Subject: Welding positioner for 1,500 kg

Hello,

We are a steel fabrication shop that builds welding equipment. Our customers weld heavy frames and housings, and turn them by crane between seams. We want to offer them a floor-standing positioner that lifts, tilts and turns the work under the torch. We expect to sell 80 a year at a middle price.

It has to carry 1,500 kg, with a load moment of 3,000 Nm about the tilt axis and 1,000 Nm about the table's own axis. The table should be at least 600 mm across. Level, it should come down to 900 mm or lower for loading and go up to at least 1,400 mm. The face must reach upright at every height, and 120 degrees forward of level when low. A full lift or a full tilt may take 45 seconds. The table must turn without end, adjustable from below 0.1 up to 1.3 rpm, and the welder must be able to start it with both hands full.

The machine, without the work, has to move within a bay 2.0 m long and 0.9 m wide, and weigh no more than 850 kg. It mates with M20 floor anchors, fixtures held by M12 bolts in 14 mm T-slots, a three-phase 400 V 16 A socket, and two 95 mm² return cables with M12 lugs. The welding return is 700 A.

It will work indoors among spatter and grinding dust. A load must stay where it is if power or a hose fails, and nothing may restart by itself after a stop. Worn pivots must be renewable on site without a press.

We build in small batches, so there is no money for patterns or dies. Our welded frames come out within 3 mm, not better.

Regards,
Product manager

## Design

**What the load allows**

1,500 kg is 14.7 kN. The tilt moment of 3,000 Nm therefore puts the full load's centre at most 204 mm from the tilt axis, and 1,000 Nm puts it 68 mm off the table's axis. Every millimetre between tilt axis and face comes out of that 204, so the drive under the table has to be flat.

**Lifting: arm or column**

A column with a carriage keeps the table's angle as it lifts. But the tilt axis must stand at least 0.5 m ahead of it. With about 2.7 kN of head and table, the carriage takes 17.4 × 0.5 + 3 = 11.7 kNm. On rollers 400 mm apart that is 29 kN a pair, running on long machined ways in spatter. I choose a swinging arm, which has only round pivots that can be sealed by grease.

The arm is 1,100 mm from lift axis to tilt axis, with the lift axis 410 mm above the floor. It swings from 11.8 to 63.1 degrees above level, so the level face, 145 mm above the tilt axis, goes from 780 to 1,535 mm. A parallel linkage would hold the table's angle, but 3,000 Nm over a link offset of 150 mm is 20 kN through another set of pivots. I leave it out, so the face turns with the arm. An inclination switch under the head keeps the face between 2 degrees back and 135 forward, and changes "up" to "forward" when a level table starts to lean back. Nothing yet corrects it on the way down: a level face tips up to 51 degrees forward, and loose work could slide. The control must be changed to keep it level there too.

**One pump for two heavy axes**

The lift's worst case is the lowest arm with the load 200 mm ahead: 14.7 × 1.28 + 2.7 × 1.08 + about 0.7 for the arm gives 22 kNm. An electric screw could do it, but would need its own brake, and the tilt would need a 3,000 Nm reducer at the arm's tip, where each extra 50 kg costs 0.53 kNm of lift. Two cylinders share one pump, and a load-holding valve on each barrel keeps the load up if a hose bursts.

The lift cylinder has a 90 mm bore and 285 mm stroke. At 175 bar it pushes 111 kN; its shortest lever is 282 mm, so it gives 31 kNm, or about 27 after friction. At 3.3 L/min its 1.81 L take 33 s. The pump delivers 3.3 × 175 / 600 = 0.96 kW at relief, which, with the pump's losses, uses all of a 1.1 kW motor.

The tilt cylinder has the same bore, a 40 mm rod and 291 mm stroke, and works on a 152 mm crank. Swinging 143.5 degrees with one plain crank leaves levers of only 47 and 48 mm at the ends. I allow 9 mm for pin friction. It then pulls 89 × 0.038 = 3.4 kNm off the rear end, or 3.3 with the seals' friction, and pushes 111 × 0.039 = 4.3 kNm off the front one. The second matters more, because at full height the upright face lies within 2 degrees of the front stop. That stop is a clamped collar on the rod, set at assembly, so the tolerances of the weldments don't move it towards dead centre.

**A flat turning drive**

A four-point slewing ring with outer teeth takes moment and thrust in 70 mm of height. A 0.37 kW brake gearmotor of 180:1 hangs under the head plate, and its 15-tooth pinion drives the ring's 90 teeth: 1,080:1 in all, so 1,400 rpm gives 1.3 rpm. The table's 1,000 Nm is 167 Nm at the pinion, and the reducer is good for 260. An inverter sets the speed. A hydraulic motor would need the pump running through every seam.

The faceplate is S355, 700 mm across and 35 thick, flame-cut and milled, with three 14 mm T-slots and centring rings. The welding return must not cross the balls. Two 40 mm copper-graphite brushes press on a copper ring under the plate, at about 30 A/cm² each, and two 95 mm² leads run from their stems to an insulated terminal in the base.

**Pivots between frames that are 3 mm out**

With a stalled tilt cylinder, each tilt pivot sees about 111/2 + 17.4/2 = 64 kN. A pin fixed in the arm's 20 mm cheek would have that force about 50 mm from the middle of a very short seat. So the 50 mm pin stands in a long seat, in a boss on the base's side plate or a block on the head, and the cheek turns on its end in a flanged phosphor-bronze bush. The lever to the seat's mouth is then about 23 mm: 1.5 kNm, or 120 MPa in the pin. Six screws hold each bush from outside; with the arm propped, it slides out without a press. Shim packs beside hardened thrust washers take up the welded widths. Sheets that screw to the frames have slots or gaps for the same reason.

The cylinders' 40 mm pins sit in lugs 120 mm apart inside, while the eyes are only 40 wide. Turned bosses welded inside the lugs carry the pins to within 2 mm of the eye. The arm's lugs and the head's ribs are bored in line after welding, because play here shows at the table's rim.

**Frames from plate and tube**

At 80 a year without patterns, the structure is laser-cut plate and sawn hollow section, mostly S355, welded in jigs and then bored. The legs are 140 × 80 × 8. At the lowest arm, with the load 68 mm to one side, a front toe carries about 11 kN, 485 mm ahead of the last cross member's middle: 5.3 kNm, about 70 MPa. The full load's centre comes no further forward than x 1,581, and the toes end at 1,640, so the machine stands even before it is anchored.

The arm is two 20 mm cheeks joined by a 150 × 100 × 10 tube. The head is a 30 mm plate with sides and two ribs, open between the ribs so that the tilt cylinder can swing through.

**Controls, hoses and leads**

The power unit stands between the side plates. The switchgear hangs in a gasketed box inside the arm, under a folded cover. The hoses and cables that cross the lift axis hang in slack loops, and the heavy welding leads are clamped on both sides of it. No hose or cable crosses the turning axis. A hand remote carries the keys, the stop and a reset button, and a hooded foot switch starts the turning. The safety relay needs a deliberate reset after every emergency stop, power failure and pump overload.

**Building and servicing it**

The base gets its power unit and lift cylinder first. The arm, with the tilt cylinder already pinned in, is lowered over the side plates, shimmed, pinned and bushed. The head is built up on the bench with ring, gearmotor and brushes, and joins the arm in the same way; then come faceplate, control box, cover and rear panel. The brush holders come out from below, and the four pivot pins of arm and head have grease nipples in their outer ends.

**Check against the brief**

- Load and moments: met by calculation for the drives; lift 27 kNm for 22, tilt 4.3 off the front stop for 3.0 and at most 2.7 × 0.145 = 0.4 from the head, and 3.3 off the rear end, where the face is level and a load 68 mm off centre makes 1.0; a full 3.0 there would leave a thin margin that is to be proved at full load; turning 167 Nm of the reducer's 260. The slewing ring's capacity is to be confirmed, and the welded frames are to be tested under load.
- Table: met, 700 mm for 600. Heights: met, 780 mm for 900 and 1,535 for 1,400.
- Tilt: 120 degrees met, up to 35 degrees of arm. Upright is met at every height, by calculation: at the very top 1.9 degrees are left, and 3 mm in the base with 3 mm in the arm, at the lift cylinder's lever of 307 mm there, take 6 / 307, or 1.1 degrees. The 0.8 left is 4 mm of the lift cylinder's length, a tolerance to put in its order. A stroke of 295 mm would lift the face about 16 mm higher, but leave only 0.1 degree.
- Times: met; lift 33 s, full tilt about 27 s forward and 33 s back, for 45.
- Turning: 1.3 rpm met; smoothness below 0.1 rpm to be tested. Starting with both hands full: met, by the foot switch.
- Bay: met. The tilting table reaches 1.76 m from the rear toes, for 2.0, and the frame is 810 mm wide, about 825 with the remote's lead, for 900; the loose foot switch and its lead aren't counted.
- Mass: met by estimate, 730 kg for 850.
- Anchors, T-slots, supply and return terminal: met, by 22 mm slots, 14 mm T-slots, a 16 A inlet and an M12 stud for two lugs. Brush heating at 700 A: to be tested.
- Holding: met in the layout for lift and tilt, by the valves on the barrels; the gearmotor's brake needs 1,000 / 1,080 = 0.9 Nm, and its rating is to be confirmed. Restart: met after an emergency stop, a power failure or a pump overload. With its overload relay only in the contactor's coil circuit, the pump would start again when that relay has cooled if a key is still held. The relay's break contact therefore lies in the safety relay's supply, so that an overload needs the reset button too; it stops the turning as well. After a trip of the inverter it isn't shown: automatic restart must be locked out there. The stop circuit is to be tested.
- Pivot renewal without a press: met for arm and head; met by calculation for the spherical bearings in the cylinders' eyes, which normally need one. Each machine comes with an M16 draw bolt and sleeves to pull them out and in. Even with 0.04 mm of interference, a ring 62 mm across and 32 wide is gripped at about 16 MPa and slides at 0.15 × 16 × π × 62 × 32 = 15 kN, which the bolt draws at about 50 Nm. The set is not in the model or its parts list yet; it must be ready for the first delivery, and is to be tried first on a cylinder.
- Spatter and dust: to be tested; the teeth have a guard, the ring is sealed and the control box has a gasket.
- Frames 3 mm out: met at the pivots, where each shim pack runs from 0 to 6 mm. Patterns and dies: met, none needed. Price: not costed; the parts must be priced for 80 a year before release.

The weak spots are my own trades. At 1,500 kg the load's centre, if it is on the table's axis, may lie only 59 mm above the face; at 300 mm the limit is about 690 kg. Whether the customers' work lies that low is still to be asked of the buyer. The operator must correct the tilt after a change of height. The bushes see 64 kN / (50 × 25) = 51 MPa at relief, so they depend on grease. Pin play lets the level table's rim move by an estimated 1 mm.

design.py (build123d, millimetres) builds the pieces and their assembly, and ends with product, the parts list, where each made piece names the folder of its shop programs. Its other words: bodies: what moves as one, the first standing still; joins: how the copies of a body hold; joints: a tree, each at 0 in the pose drawn; stops: copies that meet at the end of a range; loops: pins that close a linkage; couples: gears, screws, belts and cables; cables: drawn only; order: each copy with the way it comes from, and how far; show: about six seconds of the product at work; beside: lies by the product; carries: the load of its use; yearly: how many are made in a year; spec: the ratings, loads, sizes and flows of such a product; drives: what moves each axis; tools: tool points with their payload. Part 1 of 4:

FILE: design.py
"""Three-axis hydraulic welding positioner, 1,500 kg: lift, tilt and endless rotation."""

from math import acos, asin, atan2, cos, degrees, hypot, pi, radians, sin, sqrt, tan

from build123d import *


# ---- Axes ----
PIVOT_X, PIVOT_Z = 300, 410  # lift axis; behind the cheeks
ARM_LENGTH = 1100  # lift axis to tilt axis
FACE_HEIGHT = 145  # tilt axis to the table's face
ARM_ANGLE, TABLE_TILT, TABLE_TURN = 20, 34, 15

# ---- Base ----
FRAME_LENGTH, FRAME_WIDTH = 1640, 810
TUBE_W, TUBE_H, TUBE_WALL, TUBE_R = 140, 80, 8, 12  # EN 10210 hollow section
LEG_LENGTH, LEG_MITRE = 1480, 37  # length at half height
LEG_Y = (FRAME_WIDTH - TUBE_W) / 2
CROSS_LENGTH = FRAME_WIDTH - 2 * TUBE_W
CROSS_X = (190, 770, 1080)
VENT_D, VENT_IN = 6, 50  # lets closed tubes breathe while they are welded
PAD_LENGTH, PAD_T, PAD_R = 150, 10, 30
ANCHOR_SLOT, ANCHOR_IN = 22, 24  # for M20 floor anchors
DECK_Z = PAD_T + TUBE_H
SIDE_T, SIDE_Y = 15, 343  # outer face
SIDE_REAR_X, SIDE_FRONT_X, SIDE_SHOULDER_Z, SIDE_LEAN, SIDE_TOP_R = 120, 706, 460, 16, 70
BOSS_D, BOSS_SPIGOT_D, BOSS_LENGTH = 100, 86, 60
EYE_X, EYE_Y, EYE_T, EYE_RISE, EYE_R, EYE_HOLE, EYE_FOOT = 225, 378, 12, 42, 36, 36, 120  # the rear lifting points; the front ones are slings under the legs, ahead of the last cross member
HOUSING_WIDTH = 2 * (SIDE_Y - SIDE_T)
WALL_T, WALL_HEIGHT, WALL_LIP, WALL_BEND_R, WALL_SETBACK = 5, 222, 40, 8, 4
HOSE_SLOT_Y, HOSE_SLOT_UP, HOSE_SLOT = 230, 75, (140, 40)  # the lead guides have the same slot
SOCKET_Y, SOCKET_UP, SOCKET_THREAD = -288, 52, 30
SOCKET_KEY = (35, 5)  # a nose that keeps the socket from turning with its plug
FLOOR_T, FLOOR_X = 8, (150, 686)
UNIT_X, UNIT_HOLES = 370, [(x, y) for x in (-85, 215) for y in (-36, 36)]  # power unit
PANEL_T, PANEL_START, PANEL_HEIGHT, PANEL_SCREWS = 3, 8, 320, (50, 290)  # rear panel, measured up its slope
FLOAT = 3  # a welded frame holds this much each way; the sheets that are screwed to it have slots and gaps for it
PANEL_VENT, PANEL_VENT_PITCH, PANEL_VENTS, PANEL_VENT_AT = (8, 150), 22, 16, (70, 170)
SWITCH_AT, SWITCH_HOLES, FOOT_LEAD_AT = (-210, 150), (116, 180), (-295, 70)
KNOB_UP, INLET_UP = 55, -55  # from the middle of the switch's case, which carries the inlet: IEC 60309, 16 A, five poles
SWITCH_GLANDS, GLAND_PASS = ((0, 50), (0, -70)), 28  # mains cable and earth wires; these glands stand through the panel
LUG_T, LUG_Y, LUG_R = 20, 70, 40  # all cylinder lugs; LUG_Y to the middle of the plate
LIFT_FOOT, BASE_LUG_H = (960, 55), 60

# ---- Pins and bushes ----
PIN_D, PIN_LENGTH, PIN_PLAY = 50, 90, 0.05  # ground pins in H7 bores; they stand fast in the long seats of bosses and blocks, and the cheeks turn on their ends
LOCK_D, LOCK_LENGTH, LOCK_IN, LOCK_TAP_DEPTH, LOCK_DRILL_DEPTH = 10, 40, 40, 24, 29  # a cross screw keeps each pin from turning and sliding; LOCK_IN from the seat's mouth
CAP_D, CAP_T, CAP_CIRCLE, CAP_SCREWS = 88, 8, 70, 6  # the bush's flange, which shows as a cap, flush with the pin's end
RELIEF_UNDER, RELIEF_W, RELIEF_RUN, RELIEF_R = 0.6, 3.5, 1.1, 0.8  # undercut for the grinding wheel, after DIN 509 E
GREASE_D, GREASE_AT, GREASE_END, GREASE_CROSS_D, NIPPLE_DEPTH = 7, 10, 14, 4, 10
BUSH_D, BUSH_NOSE, BUSH_EDGE, END_PLAY = 58, 1.8, 0.5, 0.2  # the bush slides into the cheek from outside, and its nose stands out inside
THRUST_D, THRUST_T = 70, 4  # hardened washer, which the bush's nose runs on
SHIM_D, SHIM_T, SHIM_PLAY = 62, 3, 0.2  # DIN 988; each pack is made up, from 0 to 6, to the welded widths, and centres arm and head
BUSH_GROOVE_W, BUSH_GROOVE_DEPTH = 4, 1
EYE_PIN_D, EYE_PIN_HEAD_D, EYE_PIN_HEAD_T, EYE_PIN_END = 40, 48, 6, 7
EYE_PIN_PLAY = 0.02  # g6 in H7; arm lugs and head ribs are bored in line after welding, and the level table has 0.16 deg of play in all
EYE_SHIM_D, EYE_SHIM_T = 50, 4  # DIN 988; made up, from 0.5 to 7, to the width over the welded and painted lugs
EYE_PIN_GRIP = 2 * LUG_Y + LUG_T + EYE_SHIM_T + END_PLAY
BASE_LUG_BORE = EYE_PIN_D + 0.2  # bored through lug and boss, which are then welded in on a mandrel; the arm's weight always takes this play up the same way
LUG_BOSS_D, LUG_BOSS_LENGTH = 60, 38  # welded inside each lug and rib, they carry the pin up to 2 mm from the cylinder's eye
KEEPER, KEEPER_T, KEEPER_AT, KEEPER_PITCH = (40, 48), 6, 41, 30  # it locks a cylinder's pin in the lugs, so that only the bearing in the eye wears; its screws clear the boss's weld
EYE_PIN_FLAT = KEEPER_AT - KEEPER[0] / 2 - 0.5  # on the pin's head
BASE_KEEPER, ARM_KEEPER, HEAD_KEEPER = 180, 5, -90  # the way from the pin to its keeper
CLIP_GROOVE_D, CLIP_GROOVE_W, CLIP_T = 37.5, 1.85, 1.75  # DIN 471, 40 mm
LEAD_IN = 1

# ---- Cylinders: bore, rod, closed length between pins, stroke ----
LIFT_CYLINDER = (90, 50, 521, 285)  # 10 more would leave the upright face no room before the tilt's stop at full height
TILT_CYLINDER = (90, 40, 512, 291)
CYL_WALL, CYL_HEEL, CYL_FLOOR, CYL_PISTON, CYL_NECK = 6, 42, 66, 40, 62  # heel and floor from the foot's pin, neck from the gland to the rod's pin
CYL_EYE_D, CYL_EYE_W, CYL_BALL_D, CYL_BALL_W = 92, 32, 50, 40  # each eye holds a spherical bearing GE40, ISO 12240-1 with the wide inner ring: 40 x 62 x 40
CYL_ROD_TAPER = 10  # where the rod is welded to its eye
TILT_STOP = 155  # head on arm; the collar on the tilt rod is set to this at assembly, whatever the lengths of cylinder and arm, and clamped
COLLAR_D, COLLAR_W, COLLAR_PITCH, COLLAR_SLIT = 62, 13, 1.5, 2
COLLAR_REACH, GLAND_RELIEF_D = 8, 42  # the collar's thread runs this far into the closed cylinder's gland, which is relieved for it ahead of the wiper
LIFT_FITTINGS, TILT_FITTINGS, PORT_OUT, PORT_REACH = (150, 190), (225, 265), 24, 62  # hose fittings: along the barrel, off its wall, and to the side
CYL_VALVE = (50, 76, 80)

# ---- Hoses, leads and their clamps ----
HOSE, WELD_LEAD, MAINS_LEAD, FOOT_LEAD = 13.5, 17, 10, 7  # EN 857 2SC DN6, 400 bar, least bend radius 75; H01N2-D 95 mm2
FERRULE, ELBOW_LEG = 45, 60  # a hose's crimped end stays straight
TWIN, TWIN_COVER_T, TWIN_PITCH, TWIN_PLATE, TWIN_BOSS = (30, 53, 26), 7, 29, (30, 55, 5), (14, 12)  # DIN 3015-3, group 2
SIDE_CLAMPS_AT = ((505, 265, 185), (228, 240, 80))  # x, z, slope, on the side plates: welding leads on the near one, mains and foot switch on the far one
BOX_CLAMPS_AT = ((-10, -220), (-60, -122))  # under the control box: welding leads, tilt hoses
TILT_ELBOWS_Y = [BOX_CLAMPS_AT[1][1] + side * TWIN_PITCH / 2 for side in (1, -1)]  # the tilt cylinder's fittings are elbows that point to its foot

# ---- Arm: X along it from the lift axis, Z square to it ----
CHEEK_T, CHEEK_REAR_R, CHEEK_TIP_R = 20, 70, 60
CHEEK_IN = SIDE_Y + BUSH_NOSE + END_PLAY + THRUST_T + SHIM_T
CHEEK_OUT = CHEEK_IN + CHEEK_T
BUSH_LENGTH, LOCK_AT = CHEEK_T + BUSH_NOSE, CHEEK_OUT - SIDE_Y + LOCK_IN  # from the cheek's outer face, like the lengths of the pin
CHEEK_BACK, CHEEK_NOSE = 4, 1045  # the part under the cover
CLAMP_HOLES = ((45, 185), (400, 140), (700, 105), (900, 88))  # they hold the cheek while it is bored, and the cover hides them
WINDOW_AT, WINDOW, WINDOW_R = (210, 130), (250, 100), 30
TORSION_AT, TORSION_W, TORSION_H, TORSION_WALL, TORSION_R = (620, 85), 150, 100, 10, 20
LIFT_EYE, TILT_FOOT = (330, -22), (440, -22)
LUG_KNEE, LUG_KNEE_R = 385, 40  # the arm's lugs stay low as far as this, under the control box
BEARER, BEARER_WALL, BEARER_R, BEARER_SPAN, BEARER_TOP = 40, 5, 8, 350, 180
BACK_T, BACK_FROM = 6, 105
GUIDE, GUIDE_T, GUIDE_Y = (170, 66), WALL_T, 190
TRIM_T, TRIM_LIP = 2, 3  # rubber round every slot that hoses and leads pass
COVER_T, COVER_BEND_R, COVER_AT, COVER_SLOPE, COVER_LENGTH = 3, 3, (5, 259), 9.25, 1080
COVER_HALF = CHEEK_OUT + FLOAT + COVER_T
COVER_REAR_DROP, COVER_FRONT_DROP = 176, 21
COVER_CUT_HALF, COVER_CUT_SIDE, COVER_CUT_MIDDLE = 340, 958, 872  # the arc that clears the head
TONGUE_HALF, TONGUE_LENGTH, TONGUE_DIP, SLIT_W, SLIT_PAST = 233, 300, 5, 4, 10
COVER_SCREWS_X, COVER_SCREW_Y = (130, 765), 295
TAB_W, TAB_T = 40, 10  # drilled and tapped on the welded arm, through a template that is set from the tilt axis
GROMMETS, GROMMET_HOLE = ((167, -88), (142, -132)), 20  # along the cover's top, and down its side

# ---- Control box ----
BOX_X, BOX_LENGTH, BOX_WIDTH, BOX_DEPTH, BOX_T, BOX_BEND_R = 210, 304, 500, 150, 2, 2
RIM_T, RIM_OPENING, RIM_EAR, BOX_SCREWS_Y = 6, (296, 492), (36, 600), (-288, 288)  # the box hangs by the ears of its rim, whether the lid is on or off
LID, LID_SCREWS_X, LID_SCREWS_Y = (352, 546), (-164, 0, 164), (-261, -87, 87, 261)
GASKET_T, GASKET_HOLE, LID_GAP, SLEEVE_D = 4, 9.6, 2.5, 10  # closed-cell EPDM sponge, IP54; its holes grip the sleeves, which stop the lid at 37% of squeeze
GLAND_HOLE, GLAND_Y, GLANDS_X, REMOTE_SOCKET_AT = 16.4, 214, (-115, -70, -25, 20, 100, 60), (-112, 104)
MOUNT, MOUNT_T, MOUNT_Y, MOUNT_HOLES, SPACER_H = (280, 410), 4, -25, (250, 380), 6
RAIL_W, RAIL_H = 35, 7.5  # EN 60715 top-hat rail
RAILS = {"Power rail": (-80, 33, 290), "Control rail": (80, 68, 200)}  # x, y, length
INVERTER_AT, INVERTER_HOLES = (0, -170), (186, 60)
DUCT_AT, DUCT_LENGTH = (0, 30), 260
MODULES = {  # rail, place along it, width, height of the front, depth
    "Breaker": ("Power rail", -111, 54, 82, 70),
    "Pump breaker": ("Power rail", -60, 45, 90, 78),
    "Pump contactor": ("Power rail", -13, 45, 77, 86),
    "Drive contactor": ("Power rail", 34, 45, 77, 86),
    "Safety relay": ("Power rail", 71, 23, 99, 105),
    "Power terminals": ("Power rail", 108, 45, 50, 42),
    "Power supply": ("Control rail", -70, 55, 90, 100),
    "Valve relays": ("Control rail", -10, 64, 80, 66),
    "Terminals": ("Control rail", 59, 72, 50, 42),
}

# ---- Head: X forward and Z toward the table, from the tilt axis ----
HEAD_HALF, HEAD_SIDE_T, HEAD_FRONT, HEAD_TOP, HEAD_PLATE_T = 290, 12, 250, 45, 30
HEAD_IN, HEAD_UNDER = HEAD_HALF - HEAD_SIDE_T, HEAD_TOP - HEAD_PLATE_T
HEAD_CHIN, HEAD_CHIN_R, HEAD_BELLY_R = -122, 55, 190
HEAD_REAR, HEAD_REAR_HALF = 242, 110
BLOCK_LENGTH, BLOCK_FACE, BLOCK_H, BLOCK_SHOULDER, BLOCK_BOSS_D = 210, 96, 100, 42, 88
BLOCK_DEPTH = SIDE_Y - HEAD_IN  # its boss carries the pin right up to the cheek
FRONT_T = 20  # a web from each rib to its side; between the ribs the head is open, for the tilt cylinder
RUN_OUT = (72, 12)  # in the head plate's edge, for the boring bar
RIB_REAR, CRANK = 64, (150, -23)  # the lever is still 47 at the rear end of the tilt, and 48 at the front end
EYE_POCKET, EYE_POCKET_DEPTH = (92, 44), 12  # under the head plate, for the tilt rod's eye
WELD_STEP = 8  # front and sides are welded to the head plate from outside, in this step; their inside fillets stop clear of the gear motor
BELLY_T, BELLY_GAP, BELLY_SCREWS, BELLY_LENGTH = 3, 0.5, (12, 56), 70  # service covers, from the chin back; the leads swing behind them
SEAT_DEPTH, SEAT_PLAY = 2.5, 0.1
HEAD_HOLE = 40  # for the purge hose
HEAD_GUIDE = (-15, -102)  # x, z of the welding leads' guide
LEVEL_AT, LEVEL, LEVEL_PITCH, LEVEL_SINK = (15, 55), (60, 30, 20), 44, 8  # the level switch, under the head plate

# ---- Rotation drive ----
MODULE, RING_TEETH, PINION_TEETH, SHIFT, BACKLASH, ROOT_R = 5, 90, 15, 0.3, 0.2, 1.9
RING_BORE, RING_RACE, RING_COLLAR, RING_H, RING_STEP, RING_FACE = 244, 329, 416, 60, 10, 45
RING_CIRCLE, RING_SCREWS, RING_SINK = 280, 12, 16.5
RING_PORTS = (180, 300)  # grease ways to the race, between the screws; their nipples are under the head plate
HEAD_SEAT, TABLE_SEAT = (RING_BORE - 2, RING_RACE - 1 + SEAT_PLAY), (RING_RACE - 1, RING_COLLAR + SEAT_PLAY)  # they centre the slewing ring
GEAR_CENTRES, PINION_ANGLE = MODULE * (RING_TEETH + PINION_TEETH) / 2, 52
PINION_AT = (GEAR_CENTRES * cos(radians(PINION_ANGLE)), GEAR_CENTRES * sin(radians(PINION_ANGLE)))
PINION_Z, PINION_W, SHAFT_D = 50, 50, 30
KEY_W, KEY_H, KEY_LENGTH, KEYWAY_TO, KEYWAY_R = 8, 7, 40, 18.3, 0.5  # DIN 6885
WASHER_D, WASHER_T = 45, 7
SPIGOT_D, FLANGE_CIRCLE, FLANGE_SINK = 95, 115, 9  # the pinion passes the bore
FLANGE_SEAT_D, FLANGE_SEAT_DEPTH = 132, 1
DRIVE_Z = HEAD_UNDER + FLANGE_SEAT_DEPTH
GUARD_T, GUARD_H, GUARD_RING_R, GUARD_PINION_R = 3, 61, 236, 52
GUARD_PORT_Z = 32  # the teeth are greased through a hole behind a blind grommet
GUARD_FEET, GUARD_FOOT_W, GUARD_FOOT_T, GUARD_SCREW_R = (110, 250, 325), 30, 5, 256

# ---- Faceplate ----
TABLE_D, TABLE_T, TABLE_HOLE, TABLE_CHAMFER = 700, 35, 16, 1
MARK_PITCH, MARKS, MARK_DEPTH = 25, 13, 1  # centring rings, 90 deg vee
MARKS_D = [2 * MARK_PITCH * (i + 1) for i in range(MARKS)]
SLOTS, SLOT_FROM, SLOT_TO, SLOT_ENTRY_D = 3, 42, 328, 32
SLOT_W, SLOT_FOOT_W, SLOT_FOOT_H, SLOT_DEPTH = 14, 24, 10, 24  # DIN 650 T-slot 14, for M12
PEG_D, PEG_R, PEG_ANGLES = 10, 338, (23, 105)  # two opposite pairs of holes for fixtures
TABLE_CIRCLE, TABLE_SCREWS, TABLE_SCREW_PHASE, TABLE_SINK = 380, 8, -7.5, 13

# ---- Welding return ----
CONTACT_D, CONTACT_BORE, CONTACT_T, CONTACT_CIRCLE, CONTACT_SCREWS = 200, 70, 10, 100, 6
CONTACT_SEAT, CONTACT_SINK = (CONTACT_BORE - 2, CONTACT_D + 0.8), 1  # bright metal under the ring
CONTACT_FLOOR = CONTACT_SINK - TABLE_T
BRUSH_R, BRUSH_ANGLES, BRUSH_D, BRUSH_LENGTH, BRUSH_WEAR = 79, (-145, -80), 40, 30, 8
STUD_D, STEM_LENGTH, STEM_THREAD, STEM_HOLE = 12, 102, 33, 12.5  # the lead is bolted to the brush's own stem, between copper nuts
HOLDER_HOLE, HOLDER_H, HOLDER_FLOOR, HOLDER_FLANGE_D, HOLDER_FLANGE_T, HOLDER_CIRCLE = 52, 80, 12, 80, 10, 66  # it comes out from below
HOLDER_D = HOLDER_HOLE - 0.5
SPRING_D, SPRING_WIRE, SPRING_COILS, SPRING_FREE = 38, 2.8, 4, 70  # 80 N on a new brush, 55 N on a worn one
CONTACT_Z = FACE_HEIGHT + CONTACT_FLOOR - CONTACT_T
SPRING_FITTED = CONTACT_Z - BRUSH_LENGTH - HEAD_UNDER - HOLDER_FLOOR

# ---- Earth points, M4, on bright metal: screws in floor plate, torsion tube and head plate, bolts through rear panel and control box ----
BASE_EARTH, ARM_EARTH_Y, HEAD_EARTH, PANEL_EARTH, BOX_EARTH = (-96, 200), 150, (-30, 85), (-130, 50), (132, 196)
M4_DRILL, M4_DEPTH = 3.3, 10

# ---- Controls that lie about ----
REMOTE_AT, REMOTE_TURN = (670, -40), 115  # on the cover
STOP_X, RESET_X, KEYS_X, KEY_PITCH = -58, -24, 34, (29, 30)  # along the remote
FOOT_SWITCH_AT = (1378, 524)

CLEAR = {4: 4.5, 5: 5.5, 6: 6.6, 8: 9, 10: 11, 12: 13.5}  # ISO 273
PITCH = {4: 0.7, 5: 0.8, 6: 1, 8: 1.25, 10: 1.5, 12: 1.75}
FLOAT_SLOT = (CLEAR[6] + 2 * FLOAT, CLEAR[6])
SINK_D = {8: 15, 12: 20}  # counterbores for ISO 4762
CONE_D = {6: 13.44, 10: 22.4}  # countersinks for ISO 10642
TAP_DEPTH, TAP_DRILL_DEPTH = 14, 18  # blind M6 holes
UP, DOWN = (Align.CENTER, Align.CENTER, Align.MIN), (Align.CENTER, Align.CENTER, Align.MAX)


# ---------------------------------------------------------------- geometry

def polar(r, angle, centre=(0, 0)):
    return (centre[0] + r * cos(radians(angle)), centre[1] + r * sin(radians(angle)))


def bearing(a, b):
    """Direction from a to b, in degrees."""
    return degrees(atan2(b[1] - a[1], b[0] - a[0]))


def apart(a, b):
    return hypot(b[0] - a[0], b[1] - a[1])


def touch(point, centre, r, side):
    """Where a line from the point touches the circle."""
    return polar(r, bearing(centre, point) + side * degrees(acos(r / apart(centre, point))), centre)


def circle_of(count, diameter, start=0):
    return [polar(diameter / 2, start + 360 * i / count) for i in range(count)]


def corners_of(size, centre=(0, 0)):
    return [(centre[0] + i * size[0] / 2, centre[1] + j * size[1] / 2) for i in (-1, 1) for j in (-1, 1)]


def both_sides(half):
    """An outline that is symmetric about X, from its half with positive Y."""
    return [*half, *[(x, -y) for x, y in reversed(half)]]


def keeper_holes(pin, turn):
    return [polar(side * KEEPER_PITCH / 2, turn + 90, polar(KEEPER_AT, turn, pin)) for side in (-1, 1)]


def cover_under(x):
    """Height of the cover's underside above the arm's centre line."""
    return COVER_AT[1] - (x - COVER_AT[0]) * tan(radians(COVER_SLOPE))


PIVOT = (PIVOT_X, PIVOT_Z)
SIDE_REAR_TOP = touch((SIDE_REAR_X, DECK_Z), PIVOT, SIDE_TOP_R, -1)
REAR_SLOPE = bearing((SIDE_REAR_X, DECK_Z), SIDE_REAR_TOP)
PANEL_HOLES = [polar(up, REAR_SLOPE, (SIDE_REAR_X, DECK_Z)) for up in PANEL_SCREWS]
BASE_KEEPER_HOLES, HEAD_KEEPER_HOLES = keeper_holes((0, 0), BASE_KEEPER), keeper_holes(CRANK, HEAD_KEEPER)
ARM_KEEPER_HOLES = [*keeper_holes(LIFT_EYE, ARM_KEEPER), *keeper_holes(TILT_FOOT, ARM_KEEPER)]
CRANK_STOPPED = polar(hypot(*CRANK), bearing((0, 0), CRANK) - TILT_STOP, (ARM_LENGTH, 0))
TILT_SPARE = apart(TILT_FOOT, CRANK_STOPPED) - TILT_CYLINDER[2]  # the stroke that the collar keeps back
LEVEL_HOLES = [(LEVEL_AT[0] + side * LEVEL_PITCH / 2, LEVEL_AT[1]) for side in (-1, 1)]
BELLY_START = touch((HEAD_FRONT, HEAD_CHIN), (0, 0), HEAD_BELLY_R, -1)
BELLY_SLOPE = bearing(BELLY_START, (HEAD_FRONT, HEAD_CHIN))
CHIN_RUN = HEAD_CHIN_R * tan(radians(90 - BELLY_SLOPE) / 2)
CHIN_CENTRE = (HEAD_FRONT - HEAD_CHIN_R, HEAD_CHIN + CHIN_RUN)
CHIN_END = polar(HEAD_CHIN_R, BELLY_SLOPE - 90, CHIN_CENTRE)
BELLY_HOLES = [polar(-back, BELLY_SLOPE, CHIN_END) for back in BELLY_SCREWS]
BELLY_WIDTH = HEAD_HALF - LUG_Y + LUG_T / 2
BELLY_SCREWS_Y = (LUG_Y, HEAD_HALF - HEAD_SIDE_T / 2)
GUARD_WRAP = degrees(acos((GUARD_RING_R - GUARD_PINION_R) / GEAR_CENTRES))
GUARD_PORT = Plane(origin=(*polar(GUARD_T + (GUARD_RING_R + GUARD_PINION_R) / 2, -GUARD_WRAP, (GEAR_CENTRES / 2, 0)), GUARD_PORT_Z), z_dir=(*polar(1, -GUARD_WRAP), 0))
CAP_HOLES = circle_of(CAP_SCREWS, CAP_CIRCLE)
RING_HOLES = circle_of(RING_SCREWS, RING_CIRCLE, 180 / RING_SCREWS)
RING_GREASE_HOLES = [polar(RING_CIRCLE / 2, angle) for angle in RING_PORTS]
GEARMOTOR_HOLES = circle_of(8, FLANGE_CIRCLE, -67.5)
FLANGE_HOLES = GEARMOTOR_HOLES[:6]  # the other two lie under the slewing ring
BRUSHES = [polar(BRUSH_R, angle) for angle in BRUSH_ANGLES]
HOLDER_HOLES = [polar(BRUSH_R + side * HOLDER_CIRCLE / 2, angle) for angle in BRUSH_ANGLES for side in (-1, 1)]
TABLE_HOLES = circle_of(TABLE_SCREWS, TABLE_CIRCLE, TABLE_SCREW_PHASE)
PEG_HOLES = [place for angle in PEG_ANGLES for place in circle_of(2, 2 * PEG_R, angle)]
CONTACT_HOLES = circle_of(CONTACT_SCREWS, CONTACT_CIRCLE, 180 / CONTACT_SCREWS)
SWITCH_SCREWS = corners_of(SWITCH_HOLES, SWITCH_AT)
GUARD_HOLES = [polar(GUARD_SCREW_R, angle) for angle in GUARD_FEET]
BOX_HOLES = [(side * BEARER_SPAN / 2, y) for side in (-1, 1) for y in BOX_SCREWS_Y]
LID_HOLES = [(x, y) for x in LID_SCREWS_X for y in LID_SCREWS_Y if x or abs(y) == LID_SCREWS_Y[-1]]
SPACER_HOLES = corners_of(MOUNT_HOLES, (0, MOUNT_Y))
GEAR_HOLES = [  # M4, in the mounting plate
    *[(x, y + end * (length / 2 - 8)) for x, y, length in RAILS.values() for end in (-1, 1)],
    *[(DUCT_AT[0], DUCT_AT[1] + end * (DUCT_LENGTH / 2 - 20)) for end in (-1, 1)],
    *corners_of(INVERTER_HOLES, INVERTER_AT),
]


def hollow_section(w, h, wall, r):
    with BuildSketch(Plane.YZ) as section:
        RectangleRounded(w, h, r)
        RectangleRounded(w - 2 * wall, h - 2 * wall, r - wall, mode=Mode.SUBTRACT)
    return section.sketch


def bent_section(plane, middle_line, t, r):
    """The section of a sheet that is folded along its middle line, with the inside radius r."""
    with BuildSketch(plane) as section:
        with BuildLine():
            FilletPolyline(*middle_line, radius=r + t / 2)
        trace(line_width=t)
    return section.sketch


def gear_outline(teeth, shift):
    """Involute teeth, 20 deg, the first on +X."""
    pitch_r = MODULE * teeth / 2
    base_r, tip_r, root_r = pitch_r * cos(radians(20)), pitch_r + MODULE * (1 + shift), pitch_r - MODULE * (1.25 - shift)
    thickness = MODULE * (pi / 2 + 2 * shift * tan(radians(20))) - BACKLASH

    def half(r):
        pressure = acos(min(base_r / r, 1))
        return degrees(thickness / (2 * pitch_r) + tan(radians(20)) - radians(20) - tan(pressure) + pressure)

    start_r = max(base_r, root_r)
    radii = [start_r + (tip_r - start_r) * (i / 5) ** 1.5 for i in range(6)]
    with BuildSketch() as outline:
        with BuildLine():
            for angle in (360 * i / teeth for i in range(teeth)):
                for side in (-1, 1):
                    Spline(*[polar(r, angle + side * half(r)) for r in radii])
                    if root_r < start_r:
                        Line(polar(root_r, angle + side * half(root_r)), polar(start_r, angle + side * half(start_r)))
                CenterArc((0, 0), tip_r, angle - half(tip_r), 2 * half(tip_r))
                CenterArc((0, 0), root_r, angle + half(root_r), 360 / teeth - 2 * half(root_r))
        make_face()
    return outline.sketch


def turned_section(points):
    """Half the section of a round piece, as (diameter, z)."""
    with BuildSketch(Plane.XZ) as section:
        with BuildLine():
            Polyline(*[(d / 2, z) for d, z in points], close=True)
        make_face()
    return section.sketch


def ring_points(outer, bore, z0, z1, edge=LEAD_IN):
    """A ring's section with four broken edges."""
    return [(bore + 2 * edge, z0), (outer - 2 * edge, z0), (outer, z0 + edge), (outer, z1 - edge),
            (outer - 2 * edge, z1), (bore + 2 * edge, z1), (bore, z1 - edge), (bore, z0 + edge)]


def seat(d, z0, z1):
    """The room of a bored seat with a lead-in at both ends."""
    with BuildPart() as room:
        revolve(turned_section([(0, z0), (d + 2 * LEAD_IN, z0), (d, z0 + LEAD_IN), (d, z1 - LEAD_IN), (d + 2 * LEAD_IN, z1), (0, z1)]), Axis.Z)
    return room.part


def blind_m6():
    """The room of a blind M6 hole, down from z = 0."""
    with BuildPart() as room:
        revolve(turned_section([(0, 0), (6, 0), (6, -TAP_DEPTH), (5, -TAP_DEPTH), (5, -TAP_DRILL_DEPTH), (0, -TAP_DRILL_DEPTH - 1.5)]), Axis.Z)
    return room.part


def lock_hole(r):
    """The room of a pivot pin's cross screw, in a seat about the origin whose outside lies at z = r."""
    clear, cone = CLEAR[LOCK_D], CONE_D[LOCK_D]
    with BuildPart() as room:
        revolve(turned_section([(0, r), (cone, r), (clear, r - (cone - clear) / 2), (clear, 0), (0, 0)]), Axis.Z)
    return room.part


def in_edge(points, outward, t):
    """Places in the edge of a plate, whose Z points out of it."""
    return [Plane(origin=(*p, t / 2), z_dir=(*polar(1, outward), 0)).location for p in points]


# ---------------------------------------------------------------- base

def make_leg():
    with BuildPart() as leg:
        run = TUBE_H / 2 * tan(radians(LEG_MITRE))
        extrude(hollow_section(TUBE_W, TUBE_H, TUBE_WALL, TUBE_R), LEG_LENGTH / 2 + run, both=True)
        with BuildSketch(Plane.XZ):
            Trapezoid(LEG_LENGTH + 2 * run, TUBE_H, 90 - LEG_MITRE)
        extrude(amount=TUBE_W, both=True, mode=Mode.INTERSECT)
    return leg.part


def vented_tube(w, h, wall, r, length):
    with BuildPart() as tube:
        extrude(hollow_section(w, h, wall, r), length / 2, both=True)
        with Locations((length / 2 - VENT_IN, 0, 0)):
            Cylinder(VENT_D / 2, h, align=DOWN, mode=Mode.SUBTRACT)
    return tube.part


def make_cross_member():
    return vented_tube(TUBE_W, TUBE_H, TUBE_WALL, TUBE_R, CROSS_LENGTH)


def make_foot_pad():
    with BuildPart() as pad:
        with BuildSketch() as outline:
            Rectangle(PAD_LENGTH, TUBE_W, align=(Align.MAX, Align.CENTER))
            fillet(outline.vertices().group_by(Axis.X)[-1], PAD_R)
            SlotCenterToCenter(2 * ANCHOR_IN, ANCHOR_SLOT, mode=Mode.SUBTRACT)
            fillet(outline.vertices().group_by(Axis.X)[-1].sort_by(Axis.Y)[1:3], 6)
        extrude(amount=PAD_T)
    return pad.part


def side_plate_outline():
    shoulder = (SIDE_FRONT_X - (SIDE_SHOULDER_Z - DECK_Z) * tan(radians(SIDE_LEAN)), SIDE_SHOULDER_Z)
    crown = touch(shoulder, PIVOT, SIDE_TOP_R, 1)
    with BuildSketch() as outline:
        with BuildLine():
            Polyline(SIDE_REAR_TOP, (SIDE_REAR_X, DECK_Z), (SIDE_FRONT_X, DECK_Z), shoulder, crown)
            RadiusArc(crown, SIDE_REAR_TOP, -SIDE_TOP_R)
        make_face()
        fillet(outline.vertices().sort_by_distance((*shoulder, 0))[0], 40)
        with Locations(PIVOT):
            Circle(BOSS_SPIGOT_D / 2 + 0.2, mode=Mode.SUBTRACT)
    return outline.sketch


def make_side_plate():
    with BuildPart() as plate:
        extrude(side_plate_outline(), SIDE_T, dir=(0, 0, 1))
        with Locations(*in_edge(PANEL_HOLES, REAR_SLOPE + 90, SIDE_T)):
            add(blind_m6(), mode=Mode.SUBTRACT)
    return plate.part


def make_pivot_boss():
    with BuildPart() as boss:
        revolve(turned_section([(0, 0), (BOSS_SPIGOT_D - 2, 0), (BOSS_SPIGOT_D, 1), (BOSS_SPIGOT_D, SIDE_T), (BOSS_D, SIDE_T),
                                (BOSS_D, BOSS_LENGTH - 1), (BOSS_D - 2, BOSS_LENGTH), (0, BOSS_LENGTH)]), Axis.Z)
        add(seat(PIN_D, 0, BOSS_LENGTH), mode=Mode.SUBTRACT)
        with Locations(Plane(origin=(0, 0, LOCK_IN), z_dir=(-1, 0, 0))):
            add(lock_hole(BOSS_D / 2), mode=Mode.SUBTRACT)
    return boss.part


def make_lifting_eye():
    with BuildPart() as eye:
        with BuildSketch():
            feet = [(side * EYE_FOOT / 2, 0) for side in (-1, 1)]
            tops = [touch(foot, (0, EYE_RISE), EYE_R, side) for foot, side in zip(feet, (-1, 1))]
            with BuildLine():
                Polyline(tops[0], *feet, tops[1])
                RadiusArc(tops[1], tops[0], -EYE_R)
            make_face()
            with Locations((0, EYE_RISE)):
                Circle(EYE_HOLE / 2, mode=Mode.SUBTRACT)
        extrude(amount=EYE_T)
    return eye.part


def wall_openings():
    with BuildSketch() as openings:
        with Locations((HOSE_SLOT_UP, HOSE_SLOT_Y)):
            SlotOverall(*HOSE_SLOT, rotation=90)
        with Locations((SOCKET_UP, SOCKET_Y)):
            Circle(SOCKET_THREAD / 2 + 0.25)
            Rectangle(SOCKET_KEY[0] / 2 + 0.5, SOCKET_KEY[1] + 0.6, align=(Align.MIN, Align.CENTER))
    return openings.sketch


def make_front_wall():
    """X runs up the wall, Z into the housing."""
    with BuildPart() as wall:
        top = WALL_HEIGHT - WALL_T / 2
        extrude(bent_section(Plane.XZ, [(0, WALL_T / 2), (top, WALL_T / 2), (top, WALL_LIP)], WALL_T, WALL_BEND_R), HOUSING_WIDTH / 2, both=True)
        extrude(wall_openings(), WALL_T, mode=Mode.SUBTRACT)
    return wall.part


def floor_outline():
    with BuildSketch() as outline:
        with Locations((sum(FLOOR_X) / 2 - UNIT_X, 0)):
            Rectangle(FLOOR_X[1] - FLOOR_X[0], HOUSING_WIDTH)
    return outline.sketch


def make_floor_plate():
    with BuildPart() as plate:
        extrude(floor_outline(), FLOOR_T)
        with Locations(*UNIT_HOLES):
            Hole(8 / 2)
        with Locations(BASE_EARTH):
            Hole(4 / 2)
    return plate.part


def base_lug_outline():
    with BuildSketch() as outline:
        with Locations(((CROSS_X[1] + CROSS_X[2]) / 2 - LIFT_FOOT[0], PAD_T + TUBE_H / 2 - LIFT_FOOT[1])):
            Rectangle(CROSS_X[2] - CROSS_X[1] - TUBE_W, BASE_LUG_H)
        Circle(LUG_R + 2)
        fillet([v for v in outline.vertices() if abs(v.X) < LUG_R], 15)
    return outline.sketch


def make_base_lug():
    with BuildPart() as lug:
        extrude(base_lug_outline(), LUG_T)
        add(seat(BASE_LUG_BORE, 0, LUG_T), mode=Mode.SUBTRACT)
        with Locations(*BASE_KEEPER_HOLES):
            Hole(6 / 2)
    return lug.part


def panel_outline():
    """X runs across the frame, Y up the slope."""
    with BuildSketch() as outline:
        with Locations((0, PANEL_START + PANEL_HEIGHT / 2)):
            RectangleRounded(2 * (SIDE_Y + FLOAT), PANEL_HEIGHT, 6)
        with Locations(*[(side * (SIDE_Y - SIDE_T / 2), up) for side in (-1, 1) for up in PANEL_SCREWS]):
            SlotOverall(*FLOAT_SLOT, mode=Mode.SUBTRACT)
        with Locations(PANEL_VENT_AT), GridLocations(PANEL_VENT_PITCH, 0, PANEL_VENTS, 1):
            SlotOverall(PANEL_VENT[1], PANEL_VENT[0], rotation=90, mode=Mode.SUBTRACT)
        with Locations(SWITCH_AT), Locations(*SWITCH_GLANDS):
            Circle(GLAND_PASS / 2, mode=Mode.SUBTRACT)
        for d, places in ((GLAND_HOLE, [FOOT_LEAD_AT]), (CLEAR[5], SWITCH_SCREWS), (CLEAR[4], [PANEL_EARTH])):
            with Locations(*places):
                Circle(d / 2, mode=Mode.SUBTRACT)
    return outline.sketch


def make_rear_panel():
    with BuildPart() as panel:
        extrude(panel_outline(), PANEL_T)
    return panel.part


# ---------------------------------------------------------------- pins and bushes

def relief(shank):
    return [(shank - RELIEF_UNDER, 0), (shank - RELIEF_UNDER, RELIEF_W - RELIEF_RUN), (shank, RELIEF_W)]


def relief_corner(pin):
    return pin.edges().filter_by(GeomType.CIRCLE).filter_by_position(Axis.Z, -0.1, 0.1).sort_by(SortBy.RADIUS)[0]


def make_pivot_pin():
    """The cheek's outer face lies at z = 0."""
    shank, core = PIN_D - PIN_PLAY, LOCK_D - PITCH[LOCK_D]
    with BuildPart() as pin:
        revolve(turned_section([
            (8, -CAP_T), (shank - 2, -CAP_T), (shank, 1 - CAP_T), (shank, PIN_LENGTH - 2), (shank - 4, PIN_LENGTH), (0, PIN_LENGTH),
            (0, GREASE_END + GREASE_D * 0.3), (GREASE_D, GREASE_END), (GREASE_D, NIPPLE_DEPTH - CAP_T), (8, NIPPLE_DEPTH - CAP_T)]), Axis.Z)
        with Locations(Plane(origin=(0, 0, GREASE_AT), z_dir=(1, 0, 0))):
            Cylinder(GREASE_CROSS_D / 2, PIN_D, align=UP, mode=Mode.SUBTRACT)
        with Locations(Plane(origin=(PIN_D / 2, 0, LOCK_AT), z_dir=(1, 0, 0))):
            Cylinder(LOCK_D / 2, LOCK_TAP_DEPTH, align=DOWN, mode=Mode.SUBTRACT)
            Cylinder(core / 2, LOCK_DRILL_DEPTH, align=DOWN, mode=Mode.SUBTRACT)
            with Locations((0, 0, -LOCK_DRILL_DEPTH)):
                Cone(0, core / 2, core * 0.3, align=DOWN, mode=Mode.SUBTRACT)
    return pin.part


def make_pivot_bush():
    """The cheek's outer face lies at z = 0."""
    outer, groove = BUSH_D - PIN_PLAY, PIN_D + 2 * BUSH_GROOVE_DEPTH
    near, far = GREASE_AT - BUSH_GROOVE_W / 2, GREASE_AT + BUSH_GROOVE_W / 2
    with BuildPart() as bush:
        revolve(turned_section([
            (PIN_D + 2 * BUSH_EDGE, -CAP_T), (CAP_D - 2, -CAP_T), (CAP_D, 1 - CAP_T), (CAP_D, 0), (outer, 0),
            (outer, BUSH_LENGTH - BUSH_EDGE), (outer - 2 * BUSH_EDGE, BUSH_LENGTH), (PIN_D + 2 * BUSH_EDGE, BUSH_LENGTH), (PIN_D, BUSH_LENGTH - BUSH_EDGE),
            (PIN_D, far), (groove, far), (groove, near), (PIN_D, near), (PIN_D, BUSH_EDGE - CAP_T)]), Axis.Z)
        with Locations(Plane.XY.offset(-CAP_T).rotated((180, 0, 0))), Locations(*CAP_HOLES):
            CounterSinkHole(CLEAR[6] / 2, CONE_D[6] / 2, CAP_T, 90)
    return bush.part


def lug_boss(bore):
    with BuildPart() as boss:
        revolve(turned_section(ring_points(LUG_BOSS_D, bore, 0, LUG_BOSS_LENGTH)), Axis.Z)
    return boss.part


def make_lug_boss():
    return lug_boss(EYE_PIN_D)


def make_base_boss():
    return lug_boss(BASE_LUG_BORE)


def make_cylinder_pin():
    shank, end, behind = EYE_PIN_D - EYE_PIN_PLAY, EYE_PIN_GRIP + EYE_PIN_END, EYE_PIN_GRIP + CLIP_GROOVE_W
    with BuildPart() as pin:
        revolve(turned_section([
            (0, -EYE_PIN_HEAD_T), (EYE_PIN_HEAD_D - 2, -EYE_PIN_HEAD_T), (EYE_PIN_HEAD_D, 1 - EYE_PIN_HEAD_T), (EYE_PIN_HEAD_D, 0),
            *relief(shank),
            (shank, EYE_PIN_GRIP), (CLIP_GROOVE_D, EYE_PIN_GRIP), (CLIP_GROOVE_D, behind), (shank, behind),
            (shank, end - 1.5), (shank - 3, end), (0, end)]), Axis.Z)
        fillet(relief_corner(pin), RELIEF_R)
        with Locations((EYE_PIN_FLAT, 0, 0)):
            Box(EYE_PIN_HEAD_D, EYE_PIN_HEAD_D, EYE_PIN_HEAD_T, align=(Align.MIN, Align.CENTER, Align.MAX), mode=Mode.SUBTRACT)
    return pin.part


def make_pin_keeper():
    with BuildPart() as keeper:
        with BuildSketch():
            RectangleRounded(*KEEPER, 3)
            with GridLocations(0, KEEPER_PITCH, 1, 2):
                Circle(CLEAR[6] / 2, mode=Mode.SUBTRACT)
        extrude(amount=KEEPER_T)
    return keeper.part


# ---------------------------------------------------------------- arm

def cheek_outline():
    tip = (ARM_LENGTH, 0)
    taper = degrees(asin((CHEEK_REAR_R - CHEEK_TIP_R) / ARM_LENGTH))
    heel, nape = polar(CHEEK_REAR_R, taper - 90), (CHEEK_BACK, sqrt(CHEEK_REAR_R**2 - CHEEK_BACK**2))
    chin, brow = polar(CHEEK_TIP_R, taper - 90, tip), polar(CHEEK_TIP_R, 90, tip)
    with BuildSketch() as outline:
        with BuildLine():
            Line(heel, chin)
            ThreePointArc(chin, (ARM_LENGTH + CHEEK_TIP_R, 0), brow)
            Polyline(brow, (CHEEK_NOSE + 20, CHEEK_TIP_R), *[(x, cover_under(x) - FLOAT) for x in (CHEEK_NOSE, CHEEK_BACK)], nape)
            ThreePointArc(nape, (-CHEEK_REAR_R, 0), heel)
        make_face()
        with Locations(WINDOW_AT):
            RectangleRounded(*WINDOW, WINDOW_R, mode=Mode.SUBTRACT)
    return outline.sketch


def make_cheek():
    with BuildPart() as cheek:
        extrude(cheek_outline(), CHEEK_T, dir=(0, 0, 1))
        with Locations((0, 0), (ARM_LENGTH, 0)):
            add(seat(BUSH_D, 0, CHEEK_T), mode=Mode.SUBTRACT)
            with Locations(*CAP_HOLES):
                Hole(6 / 2)
        with Locations(*CLAMP_HOLES):
            Hole(CLEAR[6] / 2)
    return cheek.part


def make_torsion_tube():
    with BuildPart() as tube:
        add(vented_tube(TORSION_W, TORSION_H, TORSION_WALL, TORSION_R, 2 * CHEEK_IN))
        with Locations((ARM_EARTH_Y, 0, 0)):
            Cylinder(4 / 2, TORSION_W, rotation=(90, 0, 0), mode=Mode.SUBTRACT)
    return tube.part


def arm_lug_outline():
    """It wraps the rear and the underside of the torsion tube, and takes both cylinders."""
    rear, under = TORSION_AT[0] - TORSION_W / 2, TORSION_AT[1] - TORSION_H / 2
    knee, front = (LUG_KNEE, LIFT_EYE[1] + LUG_R), (rear + TORSION_W - TORSION_R, under)
    crest, toe = (rear, under + TORSION_H + 10), (front[0], under - 15)
    back = bearing(LIFT_EYE, TILT_FOOT) - 90
    with BuildSketch() as outline:
        with BuildLine():
            upper, lower = polar(LUG_R, 90, LIFT_EYE), touch(toe, TILT_FOOT, LUG_R, -1)
            Polyline(lower, toe, front, (rear + TORSION_R, under))
            RadiusArc((rear + TORSION_R, under), (rear, under + TORSION_R), TORSION_R)
            Line((rear, under + TORSION_R), crest)
            FilletPolyline(crest, knee, upper, radius=LUG_KNEE_R)
            ThreePointArc(upper, polar(LUG_R, 150, LIFT_EYE), polar(LUG_R, back, LIFT_EYE))
            Line(polar(LUG_R, back, LIFT_EYE), polar(LUG_R, back, TILT_FOOT))
            ThreePointArc(polar(LUG_R, back, TILT_FOOT), polar(LUG_R, -80, TILT_FOOT), lower)
        make_face()
    return outline.sketch


def make_arm_lug():
    with BuildPart() as lug:
        extrude(arm_lug_outline(), LUG_T, dir=(0, 0, 1))
        with Locations(LIFT_EYE, TILT_FOOT):
            add(seat(EYE_PIN_D, 0, LUG_T), mode=Mode.SUBTRACT)
        with Locations(*ARM_KEEPER_HOLES):
            Hole(6 / 2)
    return lug.part


def make_box_bearer():
    with BuildPart() as bearer:
        extrude(hollow_section(BEARER, BEARER, BEARER_WALL, BEARER_R), CHEEK_IN, both=True)
        with Locations(*[(y, 0, 0) for y in BOX_SCREWS_Y]):
            Cylinder(5 / 2, BEARER, align=UP, mode=Mode.SUBTRACT)
    return bearer.part

def make_back_plate():
    """X runs up from the arm's centre line, Y across."""
    top = COVER_AT[1]
    low = top - TONGUE_LENGTH * sin(radians(TONGUE_DIP))
    with BuildPart() as plate:
        with BuildSketch():
            Polygon(*both_sides([(low, TONGUE_HALF), (top, TONGUE_HALF + SLIT_W), (top, CHEEK_OUT), (BACK_FROM, CHEEK_OUT)]), align=None)
        extrude(amount=BACK_T, dir=(0, 0, 1))
    return plate.part


def tab_outline():
    with BuildSketch() as outline:
        with Locations((CHEEK_IN - COVER_SCREW_Y, 0)):
            Rectangle(CHEEK_IN - COVER_SCREW_Y, TAB_W, align=(Align.MAX, Align.CENTER))
        Circle(TAB_W / 2)
    return outline.sketch


def make_cover_tab():
    with BuildPart() as tab:
        extrude(tab_outline(), TAB_T)
        Hole(8 / 2)
    return tab.part


def make_lead_guide():
    with BuildPart() as guide:
        with BuildSketch() as outline:
            Rectangle(*GUIDE)
            fillet(outline.vertices().group_by(Axis.Y)[0], 20)
            SlotOverall(*HOSE_SLOT, mode=Mode.SUBTRACT)
        extrude(amount=GUIDE_T)
    return guide.part


def cover_openings():
    """What is cut from the cover's top: the room for the head, two slits and the screw holes."""
    with BuildSketch() as openings:
        with BuildLine():
            Polyline(*both_sides([(COVER_CUT_SIDE, COVER_CUT_HALF), (COVER_LENGTH + 10, COVER_CUT_HALF)]))
            ThreePointArc((COVER_CUT_SIDE, -COVER_CUT_HALF), (COVER_CUT_MIDDLE, 0), (COVER_CUT_SIDE, COVER_CUT_HALF))
        make_face()
        fillet(openings.vertices().group_by(Axis.X)[0], 25)
        with Locations(*[(0, side * (TONGUE_HALF + SLIT_W / 2)) for side in (-1, 1)]):
            SlotOverall(2 * (TONGUE_LENGTH + SLIT_PAST), SLIT_W)
        with Locations(*[(x, side * COVER_SCREW_Y) for x in COVER_SCREWS_X for side in (-1, 1)]):
            Circle(CLEAR[8] / 2)
    return openings.sketch


COVER_KNEE = COVER_BEND_R  # the side's flat begins this far under the top sheet
COVER_SIDE = [(0, -COVER_KNEE), ((COVER_REAR_DROP - COVER_KNEE) * tan(radians(COVER_SLOPE)), -COVER_REAR_DROP),
              (COVER_LENGTH, -COVER_FRONT_DROP), (COVER_LENGTH, -COVER_KNEE)]


def make_cover():
    """X runs along the top, whose underside lies at z = 0."""
    middle, edge = COVER_T / 2, COVER_HALF - COVER_T / 2
    with BuildPart() as cover:
        extrude(bent_section(Plane.YZ, [(-edge, -COVER_REAR_DROP), (-edge, middle), (edge, middle), (edge, -COVER_REAR_DROP)], COVER_T, COVER_BEND_R), COVER_LENGTH, dir=(1, 0, 0))
        with BuildSketch(Plane.XZ):
            Polygon(*COVER_SIDE, (COVER_LENGTH, COVER_T), (0, COVER_T), align=None)
        extrude(amount=COVER_HALF, both=True, mode=Mode.INTERSECT)
        extrude(cover_openings(), COVER_T, dir=(0, 0, 1), mode=Mode.SUBTRACT)
        root = TONGUE_LENGTH + SLIT_PAST / 2
        Box(2 * root, 2 * TONGUE_HALF + SLIT_W, COVER_T, align=UP, mode=Mode.SUBTRACT)
        tongue = [(root, middle), (TONGUE_LENGTH, middle), polar(TONGUE_LENGTH, 180 + TONGUE_DIP, (TONGUE_LENGTH, middle))]
        extrude(bent_section(Plane.XZ, tongue, COVER_T, COVER_BEND_R), TONGUE_HALF, both=True)
        with BuildSketch(Plane.XZ), Locations(*GROMMETS):
            Circle(GROMMET_HOLE / 2)
        extrude(amount=COVER_HALF, mode=Mode.SUBTRACT)
    return cover.part


# ---------------------------------------------------------------- control box

def make_control_box():
    wall, low = (BOX_LENGTH - BOX_T) / 2, BOX_T / 2
    trough = [(-wall, BOX_DEPTH), (-wall, low), (wall, low), (wall, BOX_DEPTH)]
    with BuildPart() as box:
        extrude(bent_section(Plane.XZ, trough, BOX_T, BOX_BEND_R), BOX_WIDTH / 2, both=True)
        with Locations(*[(x, GLAND_Y) for x in GLANDS_X]):
            Hole(GLAND_HOLE / 2)
        with Locations(*SPACER_HOLES):
            Hole(CLEAR[5] / 2)
        with Locations(BOX_EARTH):
            Hole(CLEAR[4] / 2)
    return box.part


def box_end(socket):
    with BuildPart() as end:
        with BuildSketch() as outline:
            with Locations((0, BOX_T)):
                Rectangle(BOX_LENGTH - 2 * BOX_T, BOX_DEPTH - BOX_T, align=(Align.CENTER, Align.MIN))
            fillet(outline.vertices().group_by(Axis.Y)[0], BOX_BEND_R + 0.5)
            if socket:
                with Locations(REMOTE_SOCKET_AT):
                    Circle(GLAND_HOLE / 2, mode=Mode.SUBTRACT)
        extrude(amount=BOX_T)
    return end.part


def make_box_end():
    return box_end(False)


def make_socket_end():
    return box_end(True)


def rim_outline():
    with BuildSketch() as outline:
        Rectangle(*LID)
        with GridLocations(BEARER_SPAN, 0, 2, 1):
            RectangleRounded(*RIM_EAR, 8)
        RectangleRounded(*RIM_OPENING, 5, mode=Mode.SUBTRACT)
        with Locations(*BOX_HOLES):
            Circle(CLEAR[6] / 2, mode=Mode.SUBTRACT)
    return outline.sketch


def make_box_rim():
    """One flat face all round for the gasket."""
    with BuildPart() as rim:
        extrude(rim_outline(), RIM_T)
        with Locations(*LID_HOLES):
            Hole(5 / 2)
    return rim.part


def make_lid_gasket():
    with BuildPart() as gasket:
        with BuildSketch():
            RectangleRounded(*LID, 5)
            RectangleRounded(*RIM_OPENING, 5, mode=Mode.SUBTRACT)
            with Locations(*LID_HOLES):
                Circle(GASKET_HOLE / 2, mode=Mode.SUBTRACT)
        extrude(amount=GASKET_T)
    return gasket.part


def make_box_lid():
    with BuildPart() as lid:
        with BuildSketch():
            RectangleRounded(*LID, 5)
            with Locations(*LID_HOLES):
                Circle(CLEAR[5] / 2, mode=Mode.SUBTRACT)
        extrude(amount=BOX_T)
    return lid.part


def mounting_outline():
    with BuildSketch() as outline:
        with Locations((0, MOUNT_Y)):
            RectangleRounded(*MOUNT, 5)
        with Locations(*SPACER_HOLES):
            Circle(CLEAR[5] / 2, mode=Mode.SUBTRACT)
    return outline.sketch


def make_mounting_plate():
    with BuildPart() as plate:
        extrude(mounting_outline(), MOUNT_T)
        with Locations(*GEAR_HOLES):
            Hole(4 / 2)
    return plate.part


# ---------------------------------------------------------------- head

def head_plate_outline():
    with BuildSketch() as outline:
        Polygon(*both_sides([(HEAD_FRONT - WELD_STEP, HEAD_IN), (-BLOCK_LENGTH / 2, HEAD_IN), (-HEAD_REAR, HEAD_REAR_HALF)]), align=None)
        Circle(HEAD_HOLE / 2, mode=Mode.SUBTRACT)
        with Locations(*[(0, side * HEAD_IN) for side in (-1, 1)]):
            SlotOverall(*RUN_OUT, mode=Mode.SUBTRACT)
    return outline.sketch


def make_head_plate():
    with BuildPart() as plate:
        extrude(head_plate_outline(), HEAD_PLATE_T, dir=(0, 0, 1))
        with BuildSketch(Plane.XY.offset(HEAD_PLATE_T)):
            Circle(HEAD_SEAT[1] / 2)
            Circle(HEAD_SEAT[0] / 2, mode=Mode.SUBTRACT)
        extrude(amount=-SEAT_DEPTH, mode=Mode.SUBTRACT)
        with BuildSketch(), Locations((CRANK[0], 0)):
            SlotOverall(*EYE_POCKET)
        extrude(amount=EYE_POCKET_DEPTH, mode=Mode.SUBTRACT)
        with Locations(*RING_HOLES):
            Hole(12 / 2)
        with Locations(*BRUSHES):
            Hole(HOLDER_HOLE / 2)
        with Locations(*GUARD_HOLES, *HOLDER_HOLES):  # drilled through, and tapped from the screw's side
            Hole(5 / 2)
        with Locations(*[(x, y, HEAD_PLATE_T - TAP_DEPTH) for x, y in GUARD_HOLES], *[(x, y, 0) for x, y in HOLDER_HOLES]):
            Cylinder(6 / 2, TAP_DEPTH, align=UP, mode=Mode.SUBTRACT)
        with Locations(HEAD_EARTH, *LEVEL_HOLES):
            Hole(M4_DRILL / 2)
            Cylinder(4 / 2, M4_DEPTH, align=UP, mode=Mode.SUBTRACT)
        with Locations(*RING_GREASE_HOLES):
            Hole(GREASE_D / 2)
            Cylinder(8 / 2, NIPPLE_DEPTH, align=UP, mode=Mode.SUBTRACT)
        with Locations(PINION_AT):
            Cylinder(FLANGE_SEAT_D / 2, FLANGE_SEAT_DEPTH, align=UP, mode=Mode.SUBTRACT)
            add(seat(SPIGOT_D, FLANGE_SEAT_DEPTH, HEAD_PLATE_T), mode=Mode.SUBTRACT)
        with Locations((*PINION_AT, HEAD_PLATE_T)), Locations(*FLANGE_HOLES):
            CounterBoreHole(CLEAR[8] / 2, SINK_D[8] / 2, FLANGE_SINK)
    return plate.part


def head_side_outline():
    """The pivot block lies in the step at the rear."""
    step, ledge, top = BLOCK_LENGTH / 2, HEAD_TOP - BLOCK_H, HEAD_TOP - WELD_STEP
    tail = (-step, -sqrt(HEAD_BELLY_R**2 - step**2))
    with BuildSketch() as outline:
        with BuildLine():
            Polyline((HEAD_FRONT, CHIN_CENTRE[1]), (HEAD_FRONT, top), (step + 0.5, top), (step + 0.5, ledge), (-step, ledge), tail)
            RadiusArc(tail, BELLY_START, -HEAD_BELLY_R)
            Line(BELLY_START, CHIN_END)
            RadiusArc(CHIN_END, (HEAD_FRONT, CHIN_CENTRE[1]), -HEAD_CHIN_R)
        make_face()
    return outline.sketch


def make_head_side():
    with BuildPart() as side:
        extrude(head_side_outline(), HEAD_SIDE_T, dir=(0, 0, 1))
        with Locations(*in_edge(BELLY_HOLES, BELLY_SLOPE - 90, HEAD_SIDE_T)):
            add(blind_m6(), mode=Mode.SUBTRACT)
    return side.part


def block_outline(blank_depth=None):
    """X along the head, Y outward from the side plate's inner face; the blank runs on straight, for the boss."""
    half = [(BLOCK_LENGTH / 2, 0), (BLOCK_LENGTH / 2, HEAD_SIDE_T), (BLOCK_FACE / 2, BLOCK_SHOULDER)]
    if blank_depth:
        half.append((BLOCK_FACE / 2, blank_depth))
    with BuildSketch() as outline:
        Polygon(*half, *[(-x, y) for x, y in reversed(half)], align=None)
    return outline.sketch


def make_pivot_block():
    with BuildPart() as block:
        extrude(block_outline(), BLOCK_H, dir=(0, 0, 1))
        with Locations(Plane(origin=(0, 0, BLOCK_H - HEAD_TOP), z_dir=(0, 1, 0))):
            Cylinder(BLOCK_BOSS_D / 2, BLOCK_DEPTH, align=UP)
            add(seat(PIN_D, 0, BLOCK_DEPTH), mode=Mode.SUBTRACT)
        with Locations((0, BLOCK_DEPTH - LOCK_IN, BLOCK_H - HEAD_TOP)):
            add(lock_hole(HEAD_TOP), mode=Mode.SUBTRACT)
    return block.part


def rib_outline():
    front = HEAD_FRONT - FRONT_T
    with BuildSketch() as outline:
        with BuildLine():
            heel = polar(-BELLY_LENGTH, BELLY_SLOPE, CHIN_END)
            Polyline((HEAD_FRONT, CHIN_CENTRE[1]), (front, CHIN_CENTRE[1]), (front, HEAD_UNDER), (RIB_REAR, HEAD_UNDER), (RIB_REAR, -60), heel, CHIN_END)
            RadiusArc(CHIN_END, (HEAD_FRONT, CHIN_CENTRE[1]), -HEAD_CHIN_R)
        make_face()
    return outline.sketch


def make_head_rib():
    with BuildPart() as rib:
        extrude(rib_outline(), LUG_T, dir=(0, 0, 1))
        with Locations(CRANK):
            add(seat(EYE_PIN_D, 0, LUG_T), mode=Mode.SUBTRACT)
        with Locations(*HEAD_KEEPER_HOLES):
            Hole(6 / 2)
        with Locations(*in_edge(BELLY_HOLES, BELLY_SLOPE - 90, LUG_T)):
            add(blind_m6(), mode=Mode.SUBTRACT)
    return rib.part


FRONT_WIDTH = HEAD_IN - LUG_Y + LUG_T / 2


def make_head_front():
    """X runs up the head, Y across."""
    with BuildPart() as front:
        with BuildSketch(), Locations((HEAD_UNDER, 0)):
            Rectangle(HEAD_UNDER - CHIN_CENTRE[1], FRONT_WIDTH, align=(Align.MAX, Align.CENTER))
        extrude(amount=FRONT_T)
    return front.part


def belly_openings(hand):
    """Round holes over the head's side, and slots over the rib."""
    rib, side = [[(-back, hand * (y - HEAD_HALF + BELLY_WIDTH / 2)) for back in BELLY_SCREWS] for y in BELLY_SCREWS_Y]
    with BuildSketch() as openings:
        with Locations(*side):
            Circle(CLEAR[6] / 2)
        with Locations(*rib):
            SlotOverall(*FLOAT_SLOT, rotation=90)
    return openings.sketch


def belly_cover(hand):
    """X runs forward along the head's underside, from where the chin begins."""
    with BuildPart() as cover:
        with BuildSketch(Plane.XZ):
            with BuildLine():
                Line((-BELLY_LENGTH, BELLY_T / 2), (0, BELLY_T / 2))
                CenterArc((0, HEAD_CHIN_R + BELLY_GAP + BELLY_T), HEAD_CHIN_R + BELLY_GAP + BELLY_T / 2, -90, 90 - BELLY_SLOPE)
            trace(line_width=BELLY_T)
        extrude(amount=BELLY_WIDTH / 2, both=True)
        extrude(belly_openings(hand), BELLY_T, mode=Mode.SUBTRACT)
    return cover.part
